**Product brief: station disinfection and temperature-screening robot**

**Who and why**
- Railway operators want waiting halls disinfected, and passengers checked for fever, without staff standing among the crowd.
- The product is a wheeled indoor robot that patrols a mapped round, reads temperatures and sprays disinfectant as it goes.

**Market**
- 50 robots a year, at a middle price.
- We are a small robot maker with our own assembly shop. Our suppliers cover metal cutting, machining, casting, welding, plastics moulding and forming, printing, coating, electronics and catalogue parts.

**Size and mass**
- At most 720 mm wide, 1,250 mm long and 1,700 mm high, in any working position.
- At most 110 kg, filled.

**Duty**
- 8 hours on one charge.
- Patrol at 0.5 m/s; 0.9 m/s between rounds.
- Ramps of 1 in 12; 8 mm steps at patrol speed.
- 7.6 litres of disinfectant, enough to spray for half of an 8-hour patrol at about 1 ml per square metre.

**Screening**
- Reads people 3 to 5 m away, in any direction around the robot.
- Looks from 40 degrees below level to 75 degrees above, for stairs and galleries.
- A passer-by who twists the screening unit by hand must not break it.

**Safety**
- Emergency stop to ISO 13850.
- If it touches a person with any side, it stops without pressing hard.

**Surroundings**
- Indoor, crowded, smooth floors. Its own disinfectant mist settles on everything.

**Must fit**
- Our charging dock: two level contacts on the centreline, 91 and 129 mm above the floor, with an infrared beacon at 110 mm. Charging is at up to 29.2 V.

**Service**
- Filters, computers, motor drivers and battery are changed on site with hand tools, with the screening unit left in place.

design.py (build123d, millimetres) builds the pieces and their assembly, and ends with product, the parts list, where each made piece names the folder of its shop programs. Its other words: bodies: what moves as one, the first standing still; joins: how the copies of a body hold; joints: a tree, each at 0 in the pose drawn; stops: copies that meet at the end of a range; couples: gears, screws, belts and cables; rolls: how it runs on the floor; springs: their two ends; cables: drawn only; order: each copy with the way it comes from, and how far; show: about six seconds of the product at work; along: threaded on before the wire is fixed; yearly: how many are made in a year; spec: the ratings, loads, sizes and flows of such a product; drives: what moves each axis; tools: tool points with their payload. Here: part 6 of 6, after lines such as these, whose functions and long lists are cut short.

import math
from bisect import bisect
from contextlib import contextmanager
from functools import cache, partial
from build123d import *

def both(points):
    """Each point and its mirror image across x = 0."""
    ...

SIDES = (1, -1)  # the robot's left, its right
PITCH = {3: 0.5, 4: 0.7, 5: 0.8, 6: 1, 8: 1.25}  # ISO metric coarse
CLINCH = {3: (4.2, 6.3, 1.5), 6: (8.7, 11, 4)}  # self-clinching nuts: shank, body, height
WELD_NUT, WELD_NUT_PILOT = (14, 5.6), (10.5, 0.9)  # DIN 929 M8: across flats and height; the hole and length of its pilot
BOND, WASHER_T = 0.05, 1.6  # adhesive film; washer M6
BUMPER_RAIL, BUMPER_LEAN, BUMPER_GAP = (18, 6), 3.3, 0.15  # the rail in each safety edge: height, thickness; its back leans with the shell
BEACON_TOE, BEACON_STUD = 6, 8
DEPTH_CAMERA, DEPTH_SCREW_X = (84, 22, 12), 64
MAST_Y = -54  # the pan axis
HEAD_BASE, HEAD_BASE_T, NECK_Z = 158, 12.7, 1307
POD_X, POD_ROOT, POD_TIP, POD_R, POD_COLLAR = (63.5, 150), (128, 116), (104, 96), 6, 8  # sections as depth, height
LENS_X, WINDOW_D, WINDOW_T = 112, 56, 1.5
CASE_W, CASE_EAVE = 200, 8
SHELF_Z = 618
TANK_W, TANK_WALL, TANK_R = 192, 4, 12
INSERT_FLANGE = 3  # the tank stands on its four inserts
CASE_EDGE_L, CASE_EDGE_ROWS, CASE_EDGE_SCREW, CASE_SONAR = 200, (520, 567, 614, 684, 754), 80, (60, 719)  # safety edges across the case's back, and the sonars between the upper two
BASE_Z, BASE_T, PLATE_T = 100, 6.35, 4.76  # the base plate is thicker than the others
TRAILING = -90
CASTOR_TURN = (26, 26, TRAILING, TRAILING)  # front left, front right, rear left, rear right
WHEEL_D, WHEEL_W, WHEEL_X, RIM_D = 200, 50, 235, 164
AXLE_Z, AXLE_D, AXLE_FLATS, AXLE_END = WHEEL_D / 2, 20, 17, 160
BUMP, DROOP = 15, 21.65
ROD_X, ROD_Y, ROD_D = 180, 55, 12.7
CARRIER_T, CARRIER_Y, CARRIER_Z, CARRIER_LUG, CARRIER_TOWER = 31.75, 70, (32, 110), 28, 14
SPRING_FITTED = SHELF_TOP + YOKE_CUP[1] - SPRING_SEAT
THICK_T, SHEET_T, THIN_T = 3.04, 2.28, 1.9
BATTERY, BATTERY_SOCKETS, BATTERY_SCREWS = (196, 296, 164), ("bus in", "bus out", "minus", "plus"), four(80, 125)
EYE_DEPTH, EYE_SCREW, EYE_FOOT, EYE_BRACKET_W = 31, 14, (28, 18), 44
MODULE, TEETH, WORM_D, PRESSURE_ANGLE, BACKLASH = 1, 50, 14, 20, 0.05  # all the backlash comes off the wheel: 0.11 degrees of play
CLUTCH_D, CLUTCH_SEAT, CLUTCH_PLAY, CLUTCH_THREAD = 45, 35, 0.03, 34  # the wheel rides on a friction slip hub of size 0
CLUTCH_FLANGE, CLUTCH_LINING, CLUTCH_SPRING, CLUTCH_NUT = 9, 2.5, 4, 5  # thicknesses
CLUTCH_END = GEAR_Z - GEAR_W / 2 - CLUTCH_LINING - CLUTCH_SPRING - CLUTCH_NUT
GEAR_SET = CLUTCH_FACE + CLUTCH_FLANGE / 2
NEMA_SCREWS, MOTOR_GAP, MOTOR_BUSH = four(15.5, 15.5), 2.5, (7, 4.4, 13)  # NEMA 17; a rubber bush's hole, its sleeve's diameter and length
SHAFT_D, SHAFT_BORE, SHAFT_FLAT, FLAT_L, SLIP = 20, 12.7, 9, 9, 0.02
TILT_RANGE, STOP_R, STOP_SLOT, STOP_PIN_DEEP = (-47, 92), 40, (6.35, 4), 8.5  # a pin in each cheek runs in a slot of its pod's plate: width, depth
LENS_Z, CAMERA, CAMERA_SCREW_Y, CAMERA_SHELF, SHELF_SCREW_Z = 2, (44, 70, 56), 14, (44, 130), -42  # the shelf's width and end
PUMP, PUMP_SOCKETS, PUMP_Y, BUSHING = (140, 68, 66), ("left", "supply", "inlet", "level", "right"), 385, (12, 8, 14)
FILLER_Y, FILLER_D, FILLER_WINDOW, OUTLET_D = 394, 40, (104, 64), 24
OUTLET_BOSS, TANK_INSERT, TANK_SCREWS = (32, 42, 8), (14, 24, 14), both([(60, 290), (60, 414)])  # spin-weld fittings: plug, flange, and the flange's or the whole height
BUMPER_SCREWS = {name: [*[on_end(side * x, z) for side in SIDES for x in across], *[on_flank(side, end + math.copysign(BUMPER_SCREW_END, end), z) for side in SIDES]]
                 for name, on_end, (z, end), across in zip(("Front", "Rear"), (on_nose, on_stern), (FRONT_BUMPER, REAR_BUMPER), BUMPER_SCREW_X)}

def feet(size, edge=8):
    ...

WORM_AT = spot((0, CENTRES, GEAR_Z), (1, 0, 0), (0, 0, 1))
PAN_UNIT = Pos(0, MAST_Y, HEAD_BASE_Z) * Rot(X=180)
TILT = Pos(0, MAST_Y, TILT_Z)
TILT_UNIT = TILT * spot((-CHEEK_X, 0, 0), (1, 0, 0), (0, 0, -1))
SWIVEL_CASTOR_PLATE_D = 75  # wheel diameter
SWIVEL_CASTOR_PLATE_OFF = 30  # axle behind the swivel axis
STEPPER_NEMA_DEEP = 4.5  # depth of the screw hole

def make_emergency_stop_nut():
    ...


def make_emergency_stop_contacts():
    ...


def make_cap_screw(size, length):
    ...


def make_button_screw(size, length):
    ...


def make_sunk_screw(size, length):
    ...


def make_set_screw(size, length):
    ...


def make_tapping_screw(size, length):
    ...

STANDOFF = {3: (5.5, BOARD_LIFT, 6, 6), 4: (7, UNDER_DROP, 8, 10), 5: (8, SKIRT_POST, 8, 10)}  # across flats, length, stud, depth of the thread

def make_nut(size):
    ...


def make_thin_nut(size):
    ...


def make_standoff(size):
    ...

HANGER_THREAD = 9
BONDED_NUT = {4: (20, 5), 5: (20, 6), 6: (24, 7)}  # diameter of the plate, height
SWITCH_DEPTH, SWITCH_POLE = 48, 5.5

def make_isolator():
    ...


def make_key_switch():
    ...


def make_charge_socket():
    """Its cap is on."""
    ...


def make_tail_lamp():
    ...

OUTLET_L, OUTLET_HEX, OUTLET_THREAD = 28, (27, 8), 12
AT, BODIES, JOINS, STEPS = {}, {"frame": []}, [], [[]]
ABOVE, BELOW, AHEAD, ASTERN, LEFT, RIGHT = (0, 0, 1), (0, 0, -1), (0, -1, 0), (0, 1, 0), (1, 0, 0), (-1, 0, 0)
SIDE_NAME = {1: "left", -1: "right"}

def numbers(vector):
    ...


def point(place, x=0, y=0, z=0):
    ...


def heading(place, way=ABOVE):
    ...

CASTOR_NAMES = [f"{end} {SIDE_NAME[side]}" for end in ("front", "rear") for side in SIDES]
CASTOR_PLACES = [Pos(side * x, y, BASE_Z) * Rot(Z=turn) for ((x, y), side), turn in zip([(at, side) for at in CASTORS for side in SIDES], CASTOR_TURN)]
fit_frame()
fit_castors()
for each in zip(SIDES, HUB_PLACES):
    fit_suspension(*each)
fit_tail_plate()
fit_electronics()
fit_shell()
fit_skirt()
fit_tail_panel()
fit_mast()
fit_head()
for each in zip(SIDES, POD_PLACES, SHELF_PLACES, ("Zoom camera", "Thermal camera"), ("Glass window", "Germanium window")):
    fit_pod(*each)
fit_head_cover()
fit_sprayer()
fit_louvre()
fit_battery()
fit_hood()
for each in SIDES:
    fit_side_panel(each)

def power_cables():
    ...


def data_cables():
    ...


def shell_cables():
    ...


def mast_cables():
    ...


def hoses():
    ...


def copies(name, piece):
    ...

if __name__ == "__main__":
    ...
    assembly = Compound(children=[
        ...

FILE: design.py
        *copies("Stop button contacts", make_emergency_stop_contacts()),  # Stop button contacts
        *copies("Isolator", make_isolator()),  # Isolator
        *copies("Isolator nut", make_emergency_stop_nut()),  # Isolator nut
        *copies("Charge socket", make_charge_socket()),  # Charge socket
        *copies("Charge socket nut", make_emergency_stop_nut()),  # Charge socket nut
        *copies("Key switch", make_key_switch()),  # Key switch
        *copies("Key switch nut", make_emergency_stop_nut()),  # Key switch nut
        *copies("Tail lamp", make_tail_lamp()),  # Tail lamp
        *copies("Button screw M3x5", make_button_screw(3, 5)),  # Button screw M3x5
        *copies("Button screw M3x6", make_button_screw(3, 6)),  # Button screw M3x6
        *copies("Button screw M3x8", make_button_screw(3, 8)),  # Button screw M3x8
        *copies("Button screw M3x10", make_button_screw(3, 10)),  # Button screw M3x10
        *copies("Button screw M4x8", make_button_screw(4, 8)),  # Button screw M4x8
        *copies("Button screw M4x10", make_button_screw(4, 10)),  # Button screw M4x10
        *copies("Button screw M4x12", make_button_screw(4, 12)),  # Button screw M4x12
        *copies("Button screw M5x10", make_button_screw(5, 10)),  # Button screw M5x10
        *copies("Button screw M5x12", make_button_screw(5, 12)),  # Button screw M5x12
        *copies("Button screw M5x20", make_button_screw(5, 20)),  # Button screw M5x20
        *copies("Button screw M6x12", make_button_screw(6, 12)),  # Button screw M6x12
        *copies("Button screw M6x16", make_button_screw(6, 16)),  # Button screw M6x16
        *copies("Button screw M6x20", make_button_screw(6, 20)),  # Button screw M6x20
        *copies("Button screw M6x25", make_button_screw(6, 25)),  # Button screw M6x25
        *copies("Cap screw M3x6", make_cap_screw(3, 6)),  # Cap screw M3x6
        *copies("Cap screw M3x8", make_cap_screw(3, 8)),  # Cap screw M3x8
        *copies("Cap screw M3x10", make_cap_screw(3, 10)),  # Cap screw M3x10
        *copies("Cap screw M3x12", make_cap_screw(3, 12)),  # Cap screw M3x12
        *copies("Cap screw M3x16", make_cap_screw(3, 16)),  # Cap screw M3x16
        *copies("Cap screw M4x8", make_cap_screw(4, 8)),  # Cap screw M4x8
        *copies("Cap screw M4x12", make_cap_screw(4, 12)),  # Cap screw M4x12
        *copies("Cap screw M5x8", make_cap_screw(5, 8)),  # Cap screw M5x8
        *copies("Cap screw M5x20", make_cap_screw(5, 20)),  # Cap screw M5x20
        *copies("Cap screw M6x8", make_cap_screw(6, 8)),  # Cap screw M6x8
        *copies("Cap screw M6x16", make_cap_screw(6, 16)),  # Cap screw M6x16
        *copies("Cap screw M6x20", make_cap_screw(6, 20)),  # Cap screw M6x20
        *copies("Cap screw M6x25", make_cap_screw(6, 25)),  # Cap screw M6x25
        *copies("Cap screw M8x16", make_cap_screw(8, 16)),  # Cap screw M8x16
        *copies("Cap screw M8x20", make_cap_screw(8, 20)),  # Cap screw M8x20
        *copies("Nut M3", make_nut(3)),  # Nut M3
        *copies("Nut M8", make_nut(8)),  # Nut M8
        *copies("Set screw M3x4", make_set_screw(3, 4)),  # Set screw M3x4
        *copies("Set screw M4x6", make_set_screw(4, 6)),  # Set screw M4x6
        *copies("Set screw M5x8", make_set_screw(5, 8)),  # Set screw M5x8
        *copies("Set screw M5x12", make_set_screw(5, 12)),  # Set screw M5x12
        *copies("Standoff M3", make_standoff(3)),  # Standoff M3
        *copies("Standoff M4", make_standoff(4)),  # Standoff M4
        *copies("Standoff M5", make_standoff(5)),  # Standoff M5
        *copies("Sunk screw M3x12", make_sunk_screw(3, 12)),  # Sunk screw M3x12
        *copies("Sunk screw M4x12", make_sunk_screw(4, 12)),  # Sunk screw M4x12
        *copies("Sunk screw M4x16", make_sunk_screw(4, 16)),  # Sunk screw M4x16
        *copies("Tapping screw 4.2x16", make_tapping_screw(4.2, 16)),  # Tapping screw 4.2x16
        *copies("Thin nut M8", make_thin_nut(8)),  # Thin nut M8
        *copies("Thin nut M10x1", make_thin_nut(10)),  # Thin nut M10x1
    ])


def made(folder, material, finish, **more):
    return {"folder": folder, "material": material, "finish": finish, **more}


def bought(name, finish, material, grams, **more):
    return {"bought": name, "finish": finish, "material": material, "grams": grams, **more}


def thread(size, start, end, male=False, pitch=None):
    return {"male": male, "d": size, "pitch": pitch or PITCH[size], "from": list(start), "to": list(end)}


def holes(size, points, start, end):
    return [thread(size, (x, y, start), (x, y, end)) for x, y in points]


def rail_threads(places, gap=0):
    return [thread(4, numbers(point(place, z=gap)), numbers(point(place, z=gap + BUMPER_RAIL[1]))) for place in places]


def driven(distance):
    """The robot after so long a run straight ahead: its castors trail and roll."""
    return {"roll": distance, **{f"{name} swivel": TRAILING - turn for name, turn in zip(CASTOR_NAMES, CASTOR_TURN)},
            **{f"{name} castor": round(math.degrees(2 * distance / SWIVEL_CASTOR_PLATE_D)) for name in CASTOR_NAMES}}


def hinge(name, on, moves, at, axis, **more):
    return {"name": name, "type": "hinge", "on": on, "moves": moves, "at": numbers(at), "axis": numbers(axis), **more}


STEEL, ALLOY, SHEET_ALLOY = "mild steel S235", "aluminium 6061-T6", "aluminium 5052-H32"
WHITE_PAINT, DARK_PAINT, PANEL_PAINT, BLACK_PAINT = "#f1f1ef paint", "#2e3133 paint", "#26262c paint", "#151617 paint"
STANDARDS = {"Cap screw": "ISO4762", "Button screw": "ISO7380", "Sunk screw": "ISO10642", "Set screw": "ISO4026", "Tapping screw": "TAPPING", "Nut": "ISO4032", "Thin nut": "ISO4035"}
WET = dict.fromkeys(("Button screw M4x8", "Button screw M4x12", "Button screw M6x12", "Button screw M6x20", "Thin nut M10x1"), {"material": "stainless steel 304", "finish": "blackened steel"})  # the sprayer's fasteners
HUB_MOTOR = "hub servo motor 8 inch, 24 V 250 W, 8 N m, with encoder and spring brake"
CASTOR = "swivel castor, top plate 77 x 67, 75 x 25 polyurethane, 75 kg"
STEPPER = "NEMA stepper motor 17, 42 x 34, D shaft 5, 0.26 N m"
STOP = "emergency stop button 22 mm, 40 mm head, twist release, 2 NC"
AXIAL_FAN = "axial fan 80 x 80 x 25, 12 V, 64 m3/h"
ENCODER = "magnetic encoder ring and reader 51, bore 20, absolute 18 bit, SSI"
RUBBER_BUFFER = "rubber buffer mount 20 x 20 M6, stud 18 mm and tapped hole"
LOUDSPEAKER = "full-range loudspeaker 52 x 52 x 32, 4 ohm, 5 W"
SLIP_RING = "capsule slip ring 22 mm, 12 ways 2 A with Ethernet, rubber drive sleeve, leads with JST plugs"
LIDAR = "16-channel lidar, 12 V 12 W"
FACE_CAMERA = "network face camera 4 MP with microphone, power over Ethernet, 5 W"
FILLER = "spin-weld filler neck 40 mm with vented cap"
MOTOR_MOUNT = "rubber-metal bush 3.4 x 7 x 10, sleeve 13 long, 40 Shore A"
SLIP_HUB = "friction slip hub, size 0, 45 x 33, bore 20, with disc spring and ring nut, 2 to 10 N m, set to 5"
EDGES = {name: f"safety edge 24 x 20 on an aluminium rail with M4 threads, {shape}, 24 V, {end}"
         for name, shape, end in (("Front bumper", "bent to order, 910 long", "with an 8.2 kohm end resistor"), ("Rear bumper", "bent to order, 735 long", "with an 8.2 kohm end resistor"),
                                  ("Case edge", "200 long", "through type, the last with an 8.2 kohm end resistor"))}
SWITCHES = {"Isolator": ("battery isolator switch 22 mm, 48 V 50 A", 70), "Charge socket": ("charging socket 22 mm with cap, 2 poles, 48 V 20 A", 35),
            "Key switch": ("key switch 22 mm, three positions, 24 V 3 A", 60)}
WORM_UNITS = (("tilt", TILT_UNIT, "head", 1), ("pan", PAN_UNIT, "frame", 2))

product = {
    "name": "Disinfection and temperature screening robot",
    "yearly": 50,
    "pieces": {
        "Body shell": made("body_shell", "ABS", WHITE_PAINT),
        "Hood": made("hood", "ABS", DARK_PAINT),
        "Deck cover": made("deck_cover", "PA12", DARK_PAINT),
        "Side panel left": made("side_panel_left", "ABS", PANEL_PAINT),
        "Side panel right": made("side_panel_right", "ABS", PANEL_PAINT),
        "Tail panel": made("tail_panel", "ABS", PANEL_PAINT),
        "Vent louvre": made("vent_louvre", "PA12", PANEL_PAINT),
        "Panel hook": made("panel_hook", "stainless spring steel 301", "stainless steel", flexible=True),
        "Skirt": made("skirt", "ABS", "#202226 paint"),
        "Charging block": made("charging_block", "PA12", "#202226 paint"),
        "Charging strip": made("charging_strip", "copper", "copper"),
        "Arch cover": made("arch_cover", "PA12", "#202226 paint"),
        "Grille": made("grille", "PA12", BLACK_PAINT),
        "Lamp bezel left": made("lamp_bezel_left", "PA12", "#55544f paint"),
        "Lamp bezel right": made("lamp_bezel_right", "PA12", "#55544f paint"),
        "Sensor hood": made("sensor_hood", "PA12", BLACK_PAINT),
        "Lidar bay": made("lidar_bay", "PA12", WHITE_PAINT),
        "Camera band": made("camera_band", "acrylic", "#0c0d10 plastic"),
        "Band cap": made("band_cap", "PA12", WHITE_PAINT),
        "Drum": made("drum", SHEET_ALLOY, WHITE_PAINT),
        "Drum lid": made("drum_lid", "PA12", WHITE_PAINT),
        "Pod shell left": made("pod_shell_left", "PA12", WHITE_PAINT),
        "Pod shell right": made("pod_shell_right", "PA12", WHITE_PAINT),
        "Tank": made("tank", "HDPE", "#c3ccd2 plastic"),
        "Base plate": made("base_plate", STEEL, BLACK_PAINT),
        "Post": made("post", STEEL, BLACK_PAINT),
        "Rail": made("rail", STEEL, BLACK_PAINT),
        "Spring plate": made("spring_plate", STEEL, BLACK_PAINT),
        "Top plate": made("top_plate", STEEL, BLACK_PAINT),
        "Shell block": made("shell_block", "PA12", "grey plastic"),
        "Sill block": made("sill_block", "PA12", "#202226 paint"),
        "Nose block": made("nose_block", "PA12", "grey plastic"),
        "Wheel carrier": made("wheel_carrier", ALLOY, "aluminium"),
        "Axle cap": made("axle_cap", STEEL, "zinc steel"),
        "Guide rod": made("guide_rod", "hardened shaft steel", "ground steel"),
        "Spring yoke": made("spring_yoke", ALLOY, "aluminium"),
        "Spring": made("spring", "spring steel", "zinc steel"),
        "Battery tray": made("battery_tray", SHEET_ALLOY, "aluminium"),
        "Electronics deck": made("electronics_deck", SHEET_ALLOY, "aluminium"),
        "Speaker bracket": made("speaker_bracket", SHEET_ALLOY, "aluminium"),
        "Tail plate": made("tail_plate", SHEET_ALLOY, "aluminium"),
        "Mast base": made("mast_base", ALLOY, "aluminium"),
        "Spine": made("spine", ALLOY, "aluminium"),
        "Lidar pedestal": made("lidar_pedestal", ALLOY, "aluminium"),
        "Ring plate": made("ring_plate", ALLOY, "aluminium"),
        "Pillar": made("pillar", ALLOY, "aluminium"),
        "Camera bracket": made("camera_bracket", SHEET_ALLOY, "aluminium"),
        "Worm": made("worm", "steel C45", "steel"),
        "Worm wheel": made("worm_wheel", "phosphor bronze", "bronze"),
        "Worm bracket": made("worm_bracket", ALLOY, "aluminium"),
        "Head base": made("head_base", ALLOY, WHITE_PAINT),
        "Neck": made("neck", ALLOY, WHITE_PAINT),
        "Bearing spacer": made("bearing_spacer", ALLOY, "aluminium"),
        "Inner spacer": made("inner_spacer", ALLOY, "aluminium"),
        "Pan spindle": made("pan_spindle", "steel C45", "steel"),
        "Slip ring plate": made("slip_ring_plate", SHEET_ALLOY, "aluminium"),
        "Head floor": made("head_floor", ALLOY, WHITE_PAINT),
        "Cheek": made("cheek", ALLOY, WHITE_PAINT),
        "Head cover": made("head_cover", SHEET_ALLOY, WHITE_PAINT),
        "Tilt shaft": made("tilt_shaft", "stainless steel 303", "stainless steel"),
        "Pod plate": made("pod_plate", ALLOY, "aluminium"),
        "Camera shelf": made("camera_shelf", SHEET_ALLOY, "aluminium"),
        "Sprayer frame": made("sprayer_frame", SHEET_ALLOY, BLACK_PAINT),
        "Sprayer cover": made("sprayer_cover", SHEET_ALLOY, WHITE_PAINT),
        "Sprayer side": made("sprayer_side", SHEET_ALLOY, BLACK_PAINT),
        "Sight ring": made("sight_ring", "PA12", BLACK_PAINT),
        "Tie bar": made("tie_bar", ALLOY, "aluminium"),
        "Safety board": made("safety_board", "FR4", "green"),
        "Axis board": made("axis_board", "FR4", "green"),
        "Gusset": made("gusset", STEEL, BLACK_PAINT),
        "Hub stator": bought(HUB_MOTOR, "blackened steel", "steel", 2000),
        "Hub rotor": bought(HUB_MOTOR, "aluminium", "aluminium", 1500),
        "Hub tyre": bought(HUB_MOTOR, "black rubber", "rubber", 540),
        "Castor plate": bought(CASTOR, "zinc steel", "zinc steel", 153),
        "Castor fork": bought(CASTOR, "zinc steel", "zinc steel", 194),
        "Castor wheel": bought(CASTOR, "black rubber", "polyurethane", 87),
        "Ball bush": bought("linear ball bush 1/2 x 7/8 x 1-1/4 inch, sealed, 510 N", "ground steel", "bearing steel", 40),
        "Stop ring": bought("rubber buffer washer 28 x 12.4 x 4", "black rubber", "rubber", 2.3),
        "Buffer stud": bought(RUBBER_BUFFER, "zinc steel", "zinc steel", 8.6, threads=[thread(6, (0, 0, 0), (0, 0, -18), True)]),
        "Buffer rubber": bought(RUBBER_BUFFER, "black", "rubber, 55 shore a", 5.6, flexible=True),
        "Buffer plate": bought(RUBBER_BUFFER, "zinc steel", "zinc steel", 5.8, threads=holes(6, [(0, 0)], 20, 14)),
        "Battery": bought("LiFePO4 battery 25.6 V 80 Ah with protection board, thermistor and CAN", "#24407a plastic", "ABS", 15000, threads=holes(6, BATTERY_SCREWS, 0, 12)),
        "Standby battery": bought("LiFePO4 standby battery 25.6 V 1.1 Ah with charger, protection board and thermistor", "#24407a plastic", "ABS", 340),
        "Splash mat": bought("open-cell filter mat 108 x 88 x 10, self-adhesive rim", "black rubber", "foam", 3),
        "Filter pad": bought("washable open-cell mist filter pad 87 x 98 x 8", "black rubber", "foam", 2),
        "Mast seal": bought("self-adhesive EPDM sealing strip 3 x 3, 1120 long", "black rubber", "EPDM foam", 3),
        "Pod seal": bought("self-adhesive EPDM foam tape 4 x 3, 440 long", "black rubber", "EPDM foam", 1),
        "Lid seal": bought("self-adhesive EPDM foam tape 14 x 6, 640 long", "black rubber", "EPDM foam", 7),
        "Navigation computer": bought("fanless industrial computer with CAN and audio amplifier, 12 V 45 W", "dark grey paint", "aluminium", 1500),
        "Wheel driver": bought("servo driver 24 V, 15 A, 30 A peak, CAN, separate logic supply, enable input, brake output and release input", "black paint", "aluminium", 430),
        "Contactor": bought("DC contactor 24 V coil, 50 A, with mirror contact", "grey plastic", "PBT", 190),
        "Fuse box": bought("fuse box 32 V with fuses of 40, 15, 15, 10, 10, 5, 5 and 2 A and a return bar", "black plastic", "PBT", 160),
        "Safety relay": bought("safety relay 24 V 3 W for a two-channel stop and three 8.2 kohm edge loops, cross-fault detection, feedback loop, two 6 A outputs", "yellow plastic", "PBT", 160),
        "Drop sensor": bought("infrared drop sensor, looks down through its foot, 12 V 0.2 W", "black plastic", "ABS", 15),
        "Pump relay": bought("solid-state DC relay, input 24 V 15 mA, 10 A, with freewheel diode, on a screw-down socket", "black plastic", "PBT", 45),
        "Inertial sensor": bought("inertial measurement unit, USB 5 V 0.3 W", "orange paint", "aluminium", 45),
        "Video computer": bought("video analysis computer, 12 V 30 W", "dark grey paint", "aluminium", 750),
        "Ethernet switch": bought("7-port Ethernet switch 12 V 5 W, with a booster for power over Ethernet", "blue paint", "steel", 230),
        "Converter": bought("DC-DC converter 24 V to 12 V, 10 A", "aluminium", "aluminium", 260),
        "Router": bought("4G and Wi-Fi router with two SMA antenna sockets, 12 V 4 W", "grey paint", "aluminium", 120),
        "Antenna": bought("self-adhesive 4G and Wi-Fi antenna 120 x 30, 700 to 2700 MHz, with coaxial lead and SMA plug", "black plastic", "ABS", 22),
        "Speaker frame": bought(LOUDSPEAKER, "zinc steel", "zinc steel", 67),
        "Speaker magnet": bought(LOUDSPEAKER, "black ferrite", "hard ferrite", 37),
        "Speaker cone": bought(LOUDSPEAKER, "black paper", "paper", 1.4, flexible=True),
        "Speaker terminals": bought(LOUDSPEAKER, "tin", "tinned brass on fibre board", 0.4),
        "Fan frame": bought(AXIAL_FAN, "black plastic", "pbt, glass-filled", 43.5),
        "Fan rotor": bought(AXIAL_FAN, "dark grey plastic", "pbt, glass-filled", 30),
        "Fan leads": bought(AXIAL_FAN, "red plastic", "copper wire in pvc", 0.18),
        "Fan guard": bought("wire finger guard 80 mm", "zinc steel", "steel", 16),
        "Front bumper": bought(EDGES["Front bumper"], "black rubber", "rubber EPDM", 210),

        "Front bumper rail": bought(EDGES["Front bumper"], "black paint", "aluminium", 200, threads=rail_threads(BUMPER_SCREWS["Front"], BUMPER_GAP)),
        "Rear bumper": bought(EDGES["Rear bumper"], "black rubber", "rubber EPDM", 170),
        "Rear bumper rail": bought(EDGES["Rear bumper"], "black paint", "aluminium", 160, threads=rail_threads(BUMPER_SCREWS["Rear"], BUMPER_GAP)),
        "Case edge": bought(EDGES["Case edge"], "black rubber", "rubber EPDM", 47),
        "Case edge rail": bought(EDGES["Case edge"], "black paint", "aluminium", 43, threads=rail_threads([Pos(0, side * CASE_EDGE_SCREW) for side in SIDES])),
        **{f"Case rim {name}": bought("clip-on safety edge 15 x 12 for 2.3 mm sheet, bent to order, 615 long, 24 V, through type, with a lead in and a lead out on 2-way JST GH plugs", "#f1f1ef plastic", "rubber EPDM", 75)
           for name in SIDE_NAME.values()},
        "Strip sleeve": bought("brass spacer sleeve 3.2 x 6 x 4", "brass", "brass", 0.7),
        "Strip washer": bought("large washer M3, 9 x 0.8, brass, ISO 7093", "brass", "brass", 0.4),
        "Ring terminal": bought("crimp ring terminal M3, 1.5-2.5 mm2", "tin", "tinned copper", 0.8),
        "Corner sonar": bought("self-adhesive ultrasonic distance sensor 34 x 8, keyed socket on its back, 12 V 0.2 W", "black plastic", "ABS", 10),
        "Sonar": bought("ultrasonic distance sensor, twin head, 12 V 0.2 W", "#cfd0d2 plastic", "ABS", 18),
        "Floor eye": bought("time-of-flight floor sensor, 12 V 0.5 W", "black plastic", "ABS", 25),
        "Dock sensor": bought("self-adhesive infrared docking receiver 128 x 23 with a dark red window, 12 V 0.2 W", "#3a1618 plastic", "PC", 10),
        "Headlamp": bought("LED headlamp module with a fluted lens 50 x 40, 12 V 3 W", "#e6e2cf plastic", "PC", 45),
        "Blue beacon": bought("blue LED warning lamp 146 x 42, 12 V 3 W", "#1426e0 plastic", "PC", 90, threads=[thread(BEACON_STUD, (-10, 0, 0), (-10, 0, -12), True)]),
        "Red beacon": bought("red LED warning lamp 146 x 42, 12 V 3 W", "#d81828 plastic", "PC", 90, threads=[thread(BEACON_STUD, (-10, 0, 0), (-10, 0, -12), True)]),
        "Tail lamp": bought("self-adhesive red LED strip lamp 150 x 10, keyed socket on its back, 12 V 1 W", "#b04850 plastic", "PC", 8),
        "Depth camera": bought("stereo depth camera, USB 5 V 2 W", "#3a3a3c paint", "aluminium", 60, threads=holes(3, both([(DEPTH_SCREW_X, 0)]), -3, -9)),
        "Stop button body": bought(STOP, "black plastic", "pa6", 14, threads=[thread(22, (0, 0, -13), (0, 0, -0.5), True, 1.5)]),
        "Stop button head": bought(STOP, "red plastic", "pa6", 14),
        "Stop button nut": bought(STOP, "grey plastic", "pa6", 4, threads=[thread(22, (0, 0, -8), (0, 0, -2), pitch=1.5)]),
        "Stop button contacts": bought(STOP, "grey plastic", "pa6", 28),
        **{name: bought(what, "black plastic", "pa6", grams, threads=[thread(22, (0, 0, 10 - SWITCH_DEPTH), (0, 0, 0), True, 1.5)]) for name, (what, grams) in SWITCHES.items()},
        **{f"{name} nut": bought(what, "grey plastic", "pa6", 4, threads=[thread(22, (0, 0, -8), (0, 0, -2), pitch=1.5)]) for name, (what, _) in SWITCHES.items()},
        "Lidar": bought(LIDAR, "#2c3640 paint", "aluminium", 800, threads=[thread(6.35, (0, 0, 0), (0, 0, 11), pitch=1.27)]),
        "Lidar window": bought(LIDAR, "#27506a plastic", "PC", 70),
        "Lidar screw": bought("socket cap screw 1/4-20 UNC x 2-1/4", "zinc steel", "steel", 16, threads=[thread(6.35, (0, 0, -32), (0, 0, -57.15), True, 1.27)]),
        "Fisheye camera": bought("fisheye camera module 2 MP, 12 V 2 W", "#22242c plastic", "ABS", 110, threads=holes(3, both([(EYE_SCREW, 0)]), -EYE_DEPTH, 7 - EYE_DEPTH)),
        "Face camera": bought(FACE_CAMERA, WHITE_PAINT, "aluminium", 480),
        "Face camera glass": bought(FACE_CAMERA, "#0c0d10 plastic", "glass", 13),
        "Name plate": bought("self-adhesive name plate 86 x 32, blank", "#c9cdd2 paint", "aluminium", 6),
        "Zoom camera": bought("network zoom block camera 2 MP, power over Ethernet on a 4-way JST GH plug, 4 W", "black paint", "aluminium", 260, threads=holes(3, [(0, side * CAMERA_SCREW_Y) for side in SIDES], 0, 7)),
        "Thermal camera": bought("network thermal imaging core 384 x 288, power over Ethernet on a 4-way JST GH plug, 3 W", "black paint", "aluminium", 240, threads=holes(3, [(0, side * CAMERA_SCREW_Y) for side in SIDES], 0, 7)),
        "Glass window": bought("coated glass window 56 x 1.5", "#0c0d10 plastic", "glass", 9),
        "Germanium window": bought("germanium window 56 x 1.5", "#77797c paint", "glass", 20),
        "Fill lamp": bought("sealed infrared LED module 12 mm with driver, 12 V 1 W", "#8a8a8a plastic", "PC", 3),
        "Light sensor": bought("sealed daylight sensor 5 mm with lead", "black plastic", "PC", 0.5),
        "Status lamp": bought("sealed status LED 4 mm with resistor and lead, 12 V 0.05 W", "grey plastic", "PC", 0.5),
        "Air sensor": bought("sealed air temperature probe 6 mm with lead", "black plastic", "PC", 0.5),
        "Motor caps": bought(STEPPER, "aluminium", "die-cast aluminium", 53.2, threads=holes(3, NEMA_SCREWS, 0, -STEPPER_NEMA_DEEP)),
        "Motor stator": bought(STEPPER, "black paint", "laminated steel", 162.6),
        "Motor shaft": bought(STEPPER, "ground steel", "stainless steel 303", 4.1),
        "Motor leads": bought(STEPPER, "red plastic", "copper wire in pvc", 0.23),
        "Motor bush": bought(MOTOR_MOUNT, "black rubber", "rubber", 0.3),
        "Motor sleeve": bought(MOTOR_MOUNT, "brass", "brass", 0.7),
        "Bore circlip": bought("bore circlip DIN 472 22 x 1, groove 23 x 1.1", "blackened spring steel", "spring steel", 1.1, flexible=True),
        "Slip hub": bought(SLIP_HUB, "blackened steel", "steel", 205,
                           threads=[thread(CLUTCH_THREAD, (0, 0, CLUTCH_END), (0, 0, CLUTCH_END + CLUTCH_NUT + 1.5), True, 1), thread(5, (-CLUTCH_D / 2, 0, GEAR_SET), (-SHAFT_D / 2, 0, GEAR_SET))]),
        "Slip lining": bought(SLIP_HUB, "#4a4038 plastic", "phenolic friction lining", 3),
        "Slip spring": bought(SLIP_HUB, "blackened spring steel", "spring steel", 15),
        "Slip nut": bought(SLIP_HUB, "blackened steel", "steel", 22, threads=[thread(CLUTCH_THREAD, (0, 0, 0), (0, 0, CLUTCH_NUT), pitch=1)]),
        "Pod shim": bought("support washer 20 x 26 x 2, steel, DIN 988", "steel", "steel", 3.4),
        "Encoder reader": bought(ENCODER, "zinc", "zinc die casting", 32),
        "Encoder ring": bought(ENCODER, "blackened steel", STEEL, 168.1, threads=[thread(4, (16.5, 0, 14), (10, 0, 14)), thread(4, (0, 16.5, 14), (0, 10, 14))]),
        "Slip ring": bought(SLIP_RING, "black plastic", "ABS", 30),
        "Slip ring rotor": bought(SLIP_RING, "black rubber", "rubber", 4),
        "Shaft seal": bought("rotary shaft seal 35 x 52 x 7, type A, nbr", "black rubber", "rubber", 17.9),
        "Circlip": bought("shaft circlip DIN 471 30 x 1.5, groove 28.6 x 1.6", "blackened spring steel", "spring steel", 3.2, flexible=True),
        "Bearing 6006 inner": bought("ball bearing 6006-2RS, 30 x 55 x 13", "steel", "bearing steel 100Cr6", 36),
        "Bearing 6006 outer": bought("ball bearing 6006-2RS, 30 x 55 x 13", "steel", "bearing steel 100Cr6", 80),
        **{f"Bearing {number} {part}": {"bought": f"BEARING {number}"} for number in (608, 6004) for part in ("inner", "outer")},
        "Pump": bought("diaphragm pump 24 V 15 W, 0.3 l/min at 7 bar, with pressure bypass and two outlets", "black plastic", "PP", 650, threads=holes(4, feet(PUMP), 0, 8)),
        **{f"{name} nozzle": bought(f"anti-drip misting nozzle 0.15 mm, 23 ml/min at 7 bar, opens at 2 bar, on a 6 mm push-in {fitting}, M10x1 neck", "white plastic", "PP", 14,
                                    threads=[thread(10, (0, 0, -THICK_T), (0, 0, CASE_EAVE - 2), True, 1)]) for name, fitting in (("Tee", "tee"), ("End", "elbow"))},
        "Filler neck": bought(FILLER, "#c3ccd2 plastic", "HDPE", 10, threads=[thread(FILLER_D + 2, (0, 0, 3), (0, 0, 15), True, 3)]),
        "Filler cap": bought(FILLER, "white plastic", "HDPE", 18, threads=[thread(FILLER_D + 2, (0, 0, 4), (0, 0, 15), pitch=3)]),
        "Tank outlet": bought("screw-in tank outlet M24 with hexagon, 0.05 mm strainer and level switch", "white plastic", "PP", 22, threads=[thread(OUTLET_D, (0, 0, 0), (0, 0, OUTLET_THREAD), True, 1.5)]),
        "Outlet gasket": bought("flat gasket EPDM 32 x 24 x 2", "black rubber", "rubber EPDM", 1),
        "Outlet boss": bought("spin-weld boss M24 x 1.5", "#c3ccd2 plastic", "HDPE", 8, threads=[thread(OUTLET_D, (0, 0, OUTLET_BOSS[2]), (0, 0, -TANK_WALL), pitch=1.5)]),
        "Tank insert": bought("spin-weld boss with a blind brass thread M6", "#c3ccd2 plastic", "HDPE", 6, threads=holes(6, [(0, 0)], INSERT_FLANGE, INSERT_FLANGE + 3 - TANK_INSERT[2])),
        "Cable bushing": bought("barbed rubber cable bushing for a 12 mm hole, bore 8", "black rubber", "rubber EPDM", 1.5),
        "Plug bushing": bought("barbed rubber cable bushing for a 20 mm hole, bore 16", "black rubber", "rubber EPDM", 2.5),
        "Tank pad": bought("self-adhesive rubber bumper 18 x 11", "black rubber", "rubber", 3),
        "Washer": {"bought": "ISO7089 M6"},
        "Float washer": bought("large washer 5.3 x 25 x 1.5", "zinc steel", "zinc steel", 5.5),
        "Hanger stud": bought("keyhole stud M6 with hexagon socket, foot 12 x 7, neck 8, head 13", "stainless steel", "stainless steel 304", 12, threads=[thread(6, (0, 0, 0), (0, 0, -HANGER_THREAD), True)]),
        **{f"Clinch nut M{size}": {"bought": f"CLINCH M{size}"} for size in CLINCH},
        "Weld nut M8": bought("hexagon weld nut DIN 929 M8", "steel", STEEL, 5, threads=holes(8, [(0, 0)], -WELD_NUT_PILOT[1], WELD_NUT[1])),
        **{f"Bonded nut M{size}": bought(f"bonding nut M{size} on a {wide} mm plate", "stainless steel", "stainless steel 304", size, threads=holes(size, [(0, 0)], BOND, tall))
           for size, (wide, tall) in BONDED_NUT.items()},
        "Dowel": {"bought": "ISO2338 4x12"},
        "Stop pin": {"bought": "ISO2338 6x14"},
        "Mast pin": {"bought": "ISO2338 6x14"},
        **{f"Standoff M{size}": bought(f"brass hexagon spacer M{size} x {length:g} with a stud of {stud}", "brass", "brass", round(0.006 * across**2 * length, 1),
                                       threads=[thread(size, (0, 0, 0), (0, 0, -stud), True), thread(size, (0, 0, length), (0, 0, length - deep))]) for size, (across, length, stud, deep) in STANDOFF.items()},
        **{name: {"bought": name.replace(kind, standard), **WET.get(name, {})} for name in AT for kind, standard in STANDARDS.items() if name.startswith(kind + " ")},
    },
    "bodies": BODIES,
    "joins": JOINS,
    "joints": [
        *[{"name": f"{name} suspension", "type": "slide", "on": "frame", "moves": f"{name} carrier", "at": [side * ROD_X, ROD_Y, AXLE_Z + sum(CARRIER_Z) / 2], "axis": [0, 0, 1],
           "range": [-DROOP, BUMP]} for side, name in SIDE_NAME.items()],
        *[hinge(f"{name} wheel", f"{name} carrier", f"{name} wheel", (side * WHEEL_X, 0, AXLE_Z), LEFT) for side, name in SIDE_NAME.items()],
        *[hinge(f"{name} swivel", "frame", f"{name} fork", place.position, ABOVE) for name, place in zip(CASTOR_NAMES, CASTOR_PLACES)],
        *[hinge(f"{name} castor", f"{name} fork", f"{name} castor", point(place, -SWIVEL_CASTOR_PLATE_OFF, 0, SWIVEL_CASTOR_PLATE_D / 2 - BASE_Z), heading(place, ASTERN))
          for name, place in zip(CASTOR_NAMES, CASTOR_PLACES)],
        hinge("pan", "frame", "head", (0, MAST_Y, NECK_Z), ABOVE),
        hinge("tilt", "head", "pods", TILT.position, RIGHT, range=list(TILT_RANGE)),
        *[hinge(f"{axis} worm", on, f"{axis} worm", point(place * WORM_AT), heading(place, RIGHT)) for axis, place, on, _ in WORM_UNITS],
    ],
    "stops": [
        *[{"joint": f"{name} suspension", "at": at, "between": [f"Wheel carrier-{k + 1}", stop]} for k, name in enumerate(SIDE_NAME.values())
          for at, stop in ((BUMP, f"Buffer plate-{k + 1}"), (-DROOP, f"Stop ring-{2 * k + 1}"))],
        *[{"joint": "tilt", "at": at, "between": ["Pod plate-1", "Stop pin-2"]} for at in TILT_RANGE],
    ],
    "couples": [{"follows": f"{axis} worm", "drive": axis, "ratio": TEETH, "between": [f"Worm-{n}", f"Worm wheel-{n}"]} for axis, _, _, n in WORM_UNITS],
    "springs": [{"copy": f"Spring-{k + 1}", "from": [f"{SIDE_NAME[1 if place.position.X > 0 else -1]} carrier", numbers(place.position)], "to": ["frame", numbers(point(place, z=SPRING_FITTED))]}
                for k, place in enumerate(AT["Spring"])],
    # Head: 0.13 N m from the stepper at speed, through 50:1 at an efficiency of 0.4. The worms lock themselves, and a hand that forces the head only slips the hubs.
    "drives": [
        *[{"joint": f"{name} wheel", "by": [f"Hub stator-{k + 1}", f"Hub rotor-{k + 1}"], "rated": 8, "peak": 20, "speed": 570, "brake": True} for k, name in enumerate(SIDE_NAME.values())],
        *[{"joint": axis, "by": [f"Motor caps-{n}", f"Motor shaft-{n}"], "rated": 2.5, "peak": 5, "speed": speed} for (axis, _, _, n), speed in zip(WORM_UNITS, (40, 60))],
    ],
    "tools": [{"on": "Thermal camera-1", "at": numbers(point(TILT, -LENS_X, -POD_ROOT[0] / 2, LENS_Z)), "payload_kg": 0},
              {"on": "Tank-1", "at": [0, 330, 715], "payload_kg": 7.6}],
    "rolls": {"along": [0, -1, 0], "wheels": [[f"{name} wheel", f"Hub tyre-{k + 1}"] for k, name in enumerate(SIDE_NAME.values())]},
    # Rails. A lead from the fuse box or to a unit carries both poles; all returns meet on the fuse box's bar.
    #   25.6 V, 40 A: battery, main fuse, isolator, back to the fuse box; from there to the drive contactors and to the branch fuses.
    #   25.6 V, 30 A peak each: through both drive contactors to the two wheel drivers. Each feeds its hub motor, brake and encoder through one 7 mm lead in the axle.
    #   29.2 V, 15 A fuse: upper strip, charging contactor, battery side of the main fuse; the lower strip is the return. A diode feeds the safety board's controller
    #     and that contactor's coil from the dock, so a flat battery is charged too; the board measures the dock's voltage before it closes.
    #   29.2 V, 15 A fuse: charging socket to the battery side of the main fuse, for a hand charger.
    #   25.6 V, 5 A fuse: safety board, which has its own fuses: 3 A to the safety relay, 2 A to the mast, 2 A to its regulators, 0.5 A to the drivers' logic, 1 A from the dock.
    #   Stop: both contacts of all four buttons go to the safety relay, which watches for shorts and for a welded contactor; the key switch resets it.
    #     Its first output feeds one contactor's coil, both drivers' enable and the mast; its second the other's coil, the pump relay and the precharge. A stop cuts all four drives and the pump.
    #     The mast is fed through a diode, so its capacitors can't hold up the enable and the coil.
    #   Edges: front, rear, and those on the sprayer case are three loops of the same safety relay, each ending in one resistor of 8.2 kohm.
    #     The case's loop is a chain: relay, left rim, right rim, five case edges; each passes it on, and only the last case edge has a resistor. A pressed edge, a pinched lead or a broken one
    #     opens both outputs, so both wheels brake, whichever way they turn. It closes again 2 s after the edge is free; the key switch frees a robot that stays in touch.
    #     Within 0.5 m of anything, lidar and sonars slow it to 0.1 m/s, from which it stops in 11 mm at 110 kg, and its corners to 0.05 m/s in a turn (5.5 mm); it never reverses faster.
    #   Precharge: the board switches 150 ohm, on a lead of its own, to the second contactor's output, and measures it there. It closes the contactors at 90% of the battery's voltage
    #     (0.7 s for 2000 uF), or gives up after 2 s. A dead short puts 5.7 W into the 7 W resistor.
    #   25.6 V, 2 A fuse: standby battery. Turned the other way, the key switch opens the safety relay and lifts both brakes from it, so the robot can be pushed.
    #   25.6 V, 5 A fuse: pump relay to the pump; two more cores of its lead bring the level switch back to the safety board.
    #   25.6 V, 2 A fuse: safety board to the pan board, and through the slip ring to the tilt board. Each drives its stepper at 1 A and reads its absolute encoder.
    #   12 V, 10 A: left converter to navigation computer, lidar and switch. The switch powers the face camera and, over two pairs each through the slip ring, the pods' cameras;
    #     these feed the fill lamp, the status lamp and the light and air sensors.
    #   12 V, 10 A: right converter to the video computer and the router, which has a coaxial lead to each antenna.
    #   12 V, 2 A: the safety board's own regulator to headlamps, tail lamps, beacons (which flash in turn), fans, and one serial chain of sonars, floor eye, dock sensor and four drop sensors.
    #   5 V by USB: navigation computer to depth camera and inertial sensor; its amplifier drives the speakers. The video computer feeds the four fisheye cameras.
    #   CAN runs from the safety board through both wheel drivers and the battery to the navigation computer, and up the mast to the two axis boards. Each CAN plug of these boards has a TVS array.
    # Liquid: tank, strainer, 8 mm hose, pump, a 6 mm hose to each side, tee nozzle, end nozzle; 92 ml/min at 7 bar. The nozzles shut under 2 bar, so the tank can't siphon.
    # Leads to shell, hood, panel switches, sprayer and mast have in-line plugs and service loops too, which are left out
    "cables": power_cables() + data_cables() + shell_cables() + mast_cables() + hoses(),
    "order": STEPS[0],
    "show": [
        {"move": driven(500), "seconds": 1.5},
        {"move": {"pan": -60, "tilt": -20}, "seconds": 1},
        {"light": True, "move": {"pan": 60, "tilt": 15}, "seconds": 2},
        {"move": {"pan": 0, "tilt": 60}, "seconds": 1},
        {"move": {"tilt": 0, **driven(900)}, "seconds": 1.5},
    ],
    "spec": {
        "grams": 97000,
        # Mean draw on patrol: 155 W of electronics and lamps, 30 W of coils, brakes, drivers and steppers, 25 W of traction, 5 W of pump and safety relay; from 85% of 2048 Wh
        "size": [645, 1112, 1500], "volts": 25.6, "watts": 215, "run_hours": 8,
        "loads": [{"on": "Sprayer frame-1", "newtons": 88, "way": [0, 0, -1], "at": [0, 350, SHELF_Z]}],  # a full tank
    },
}
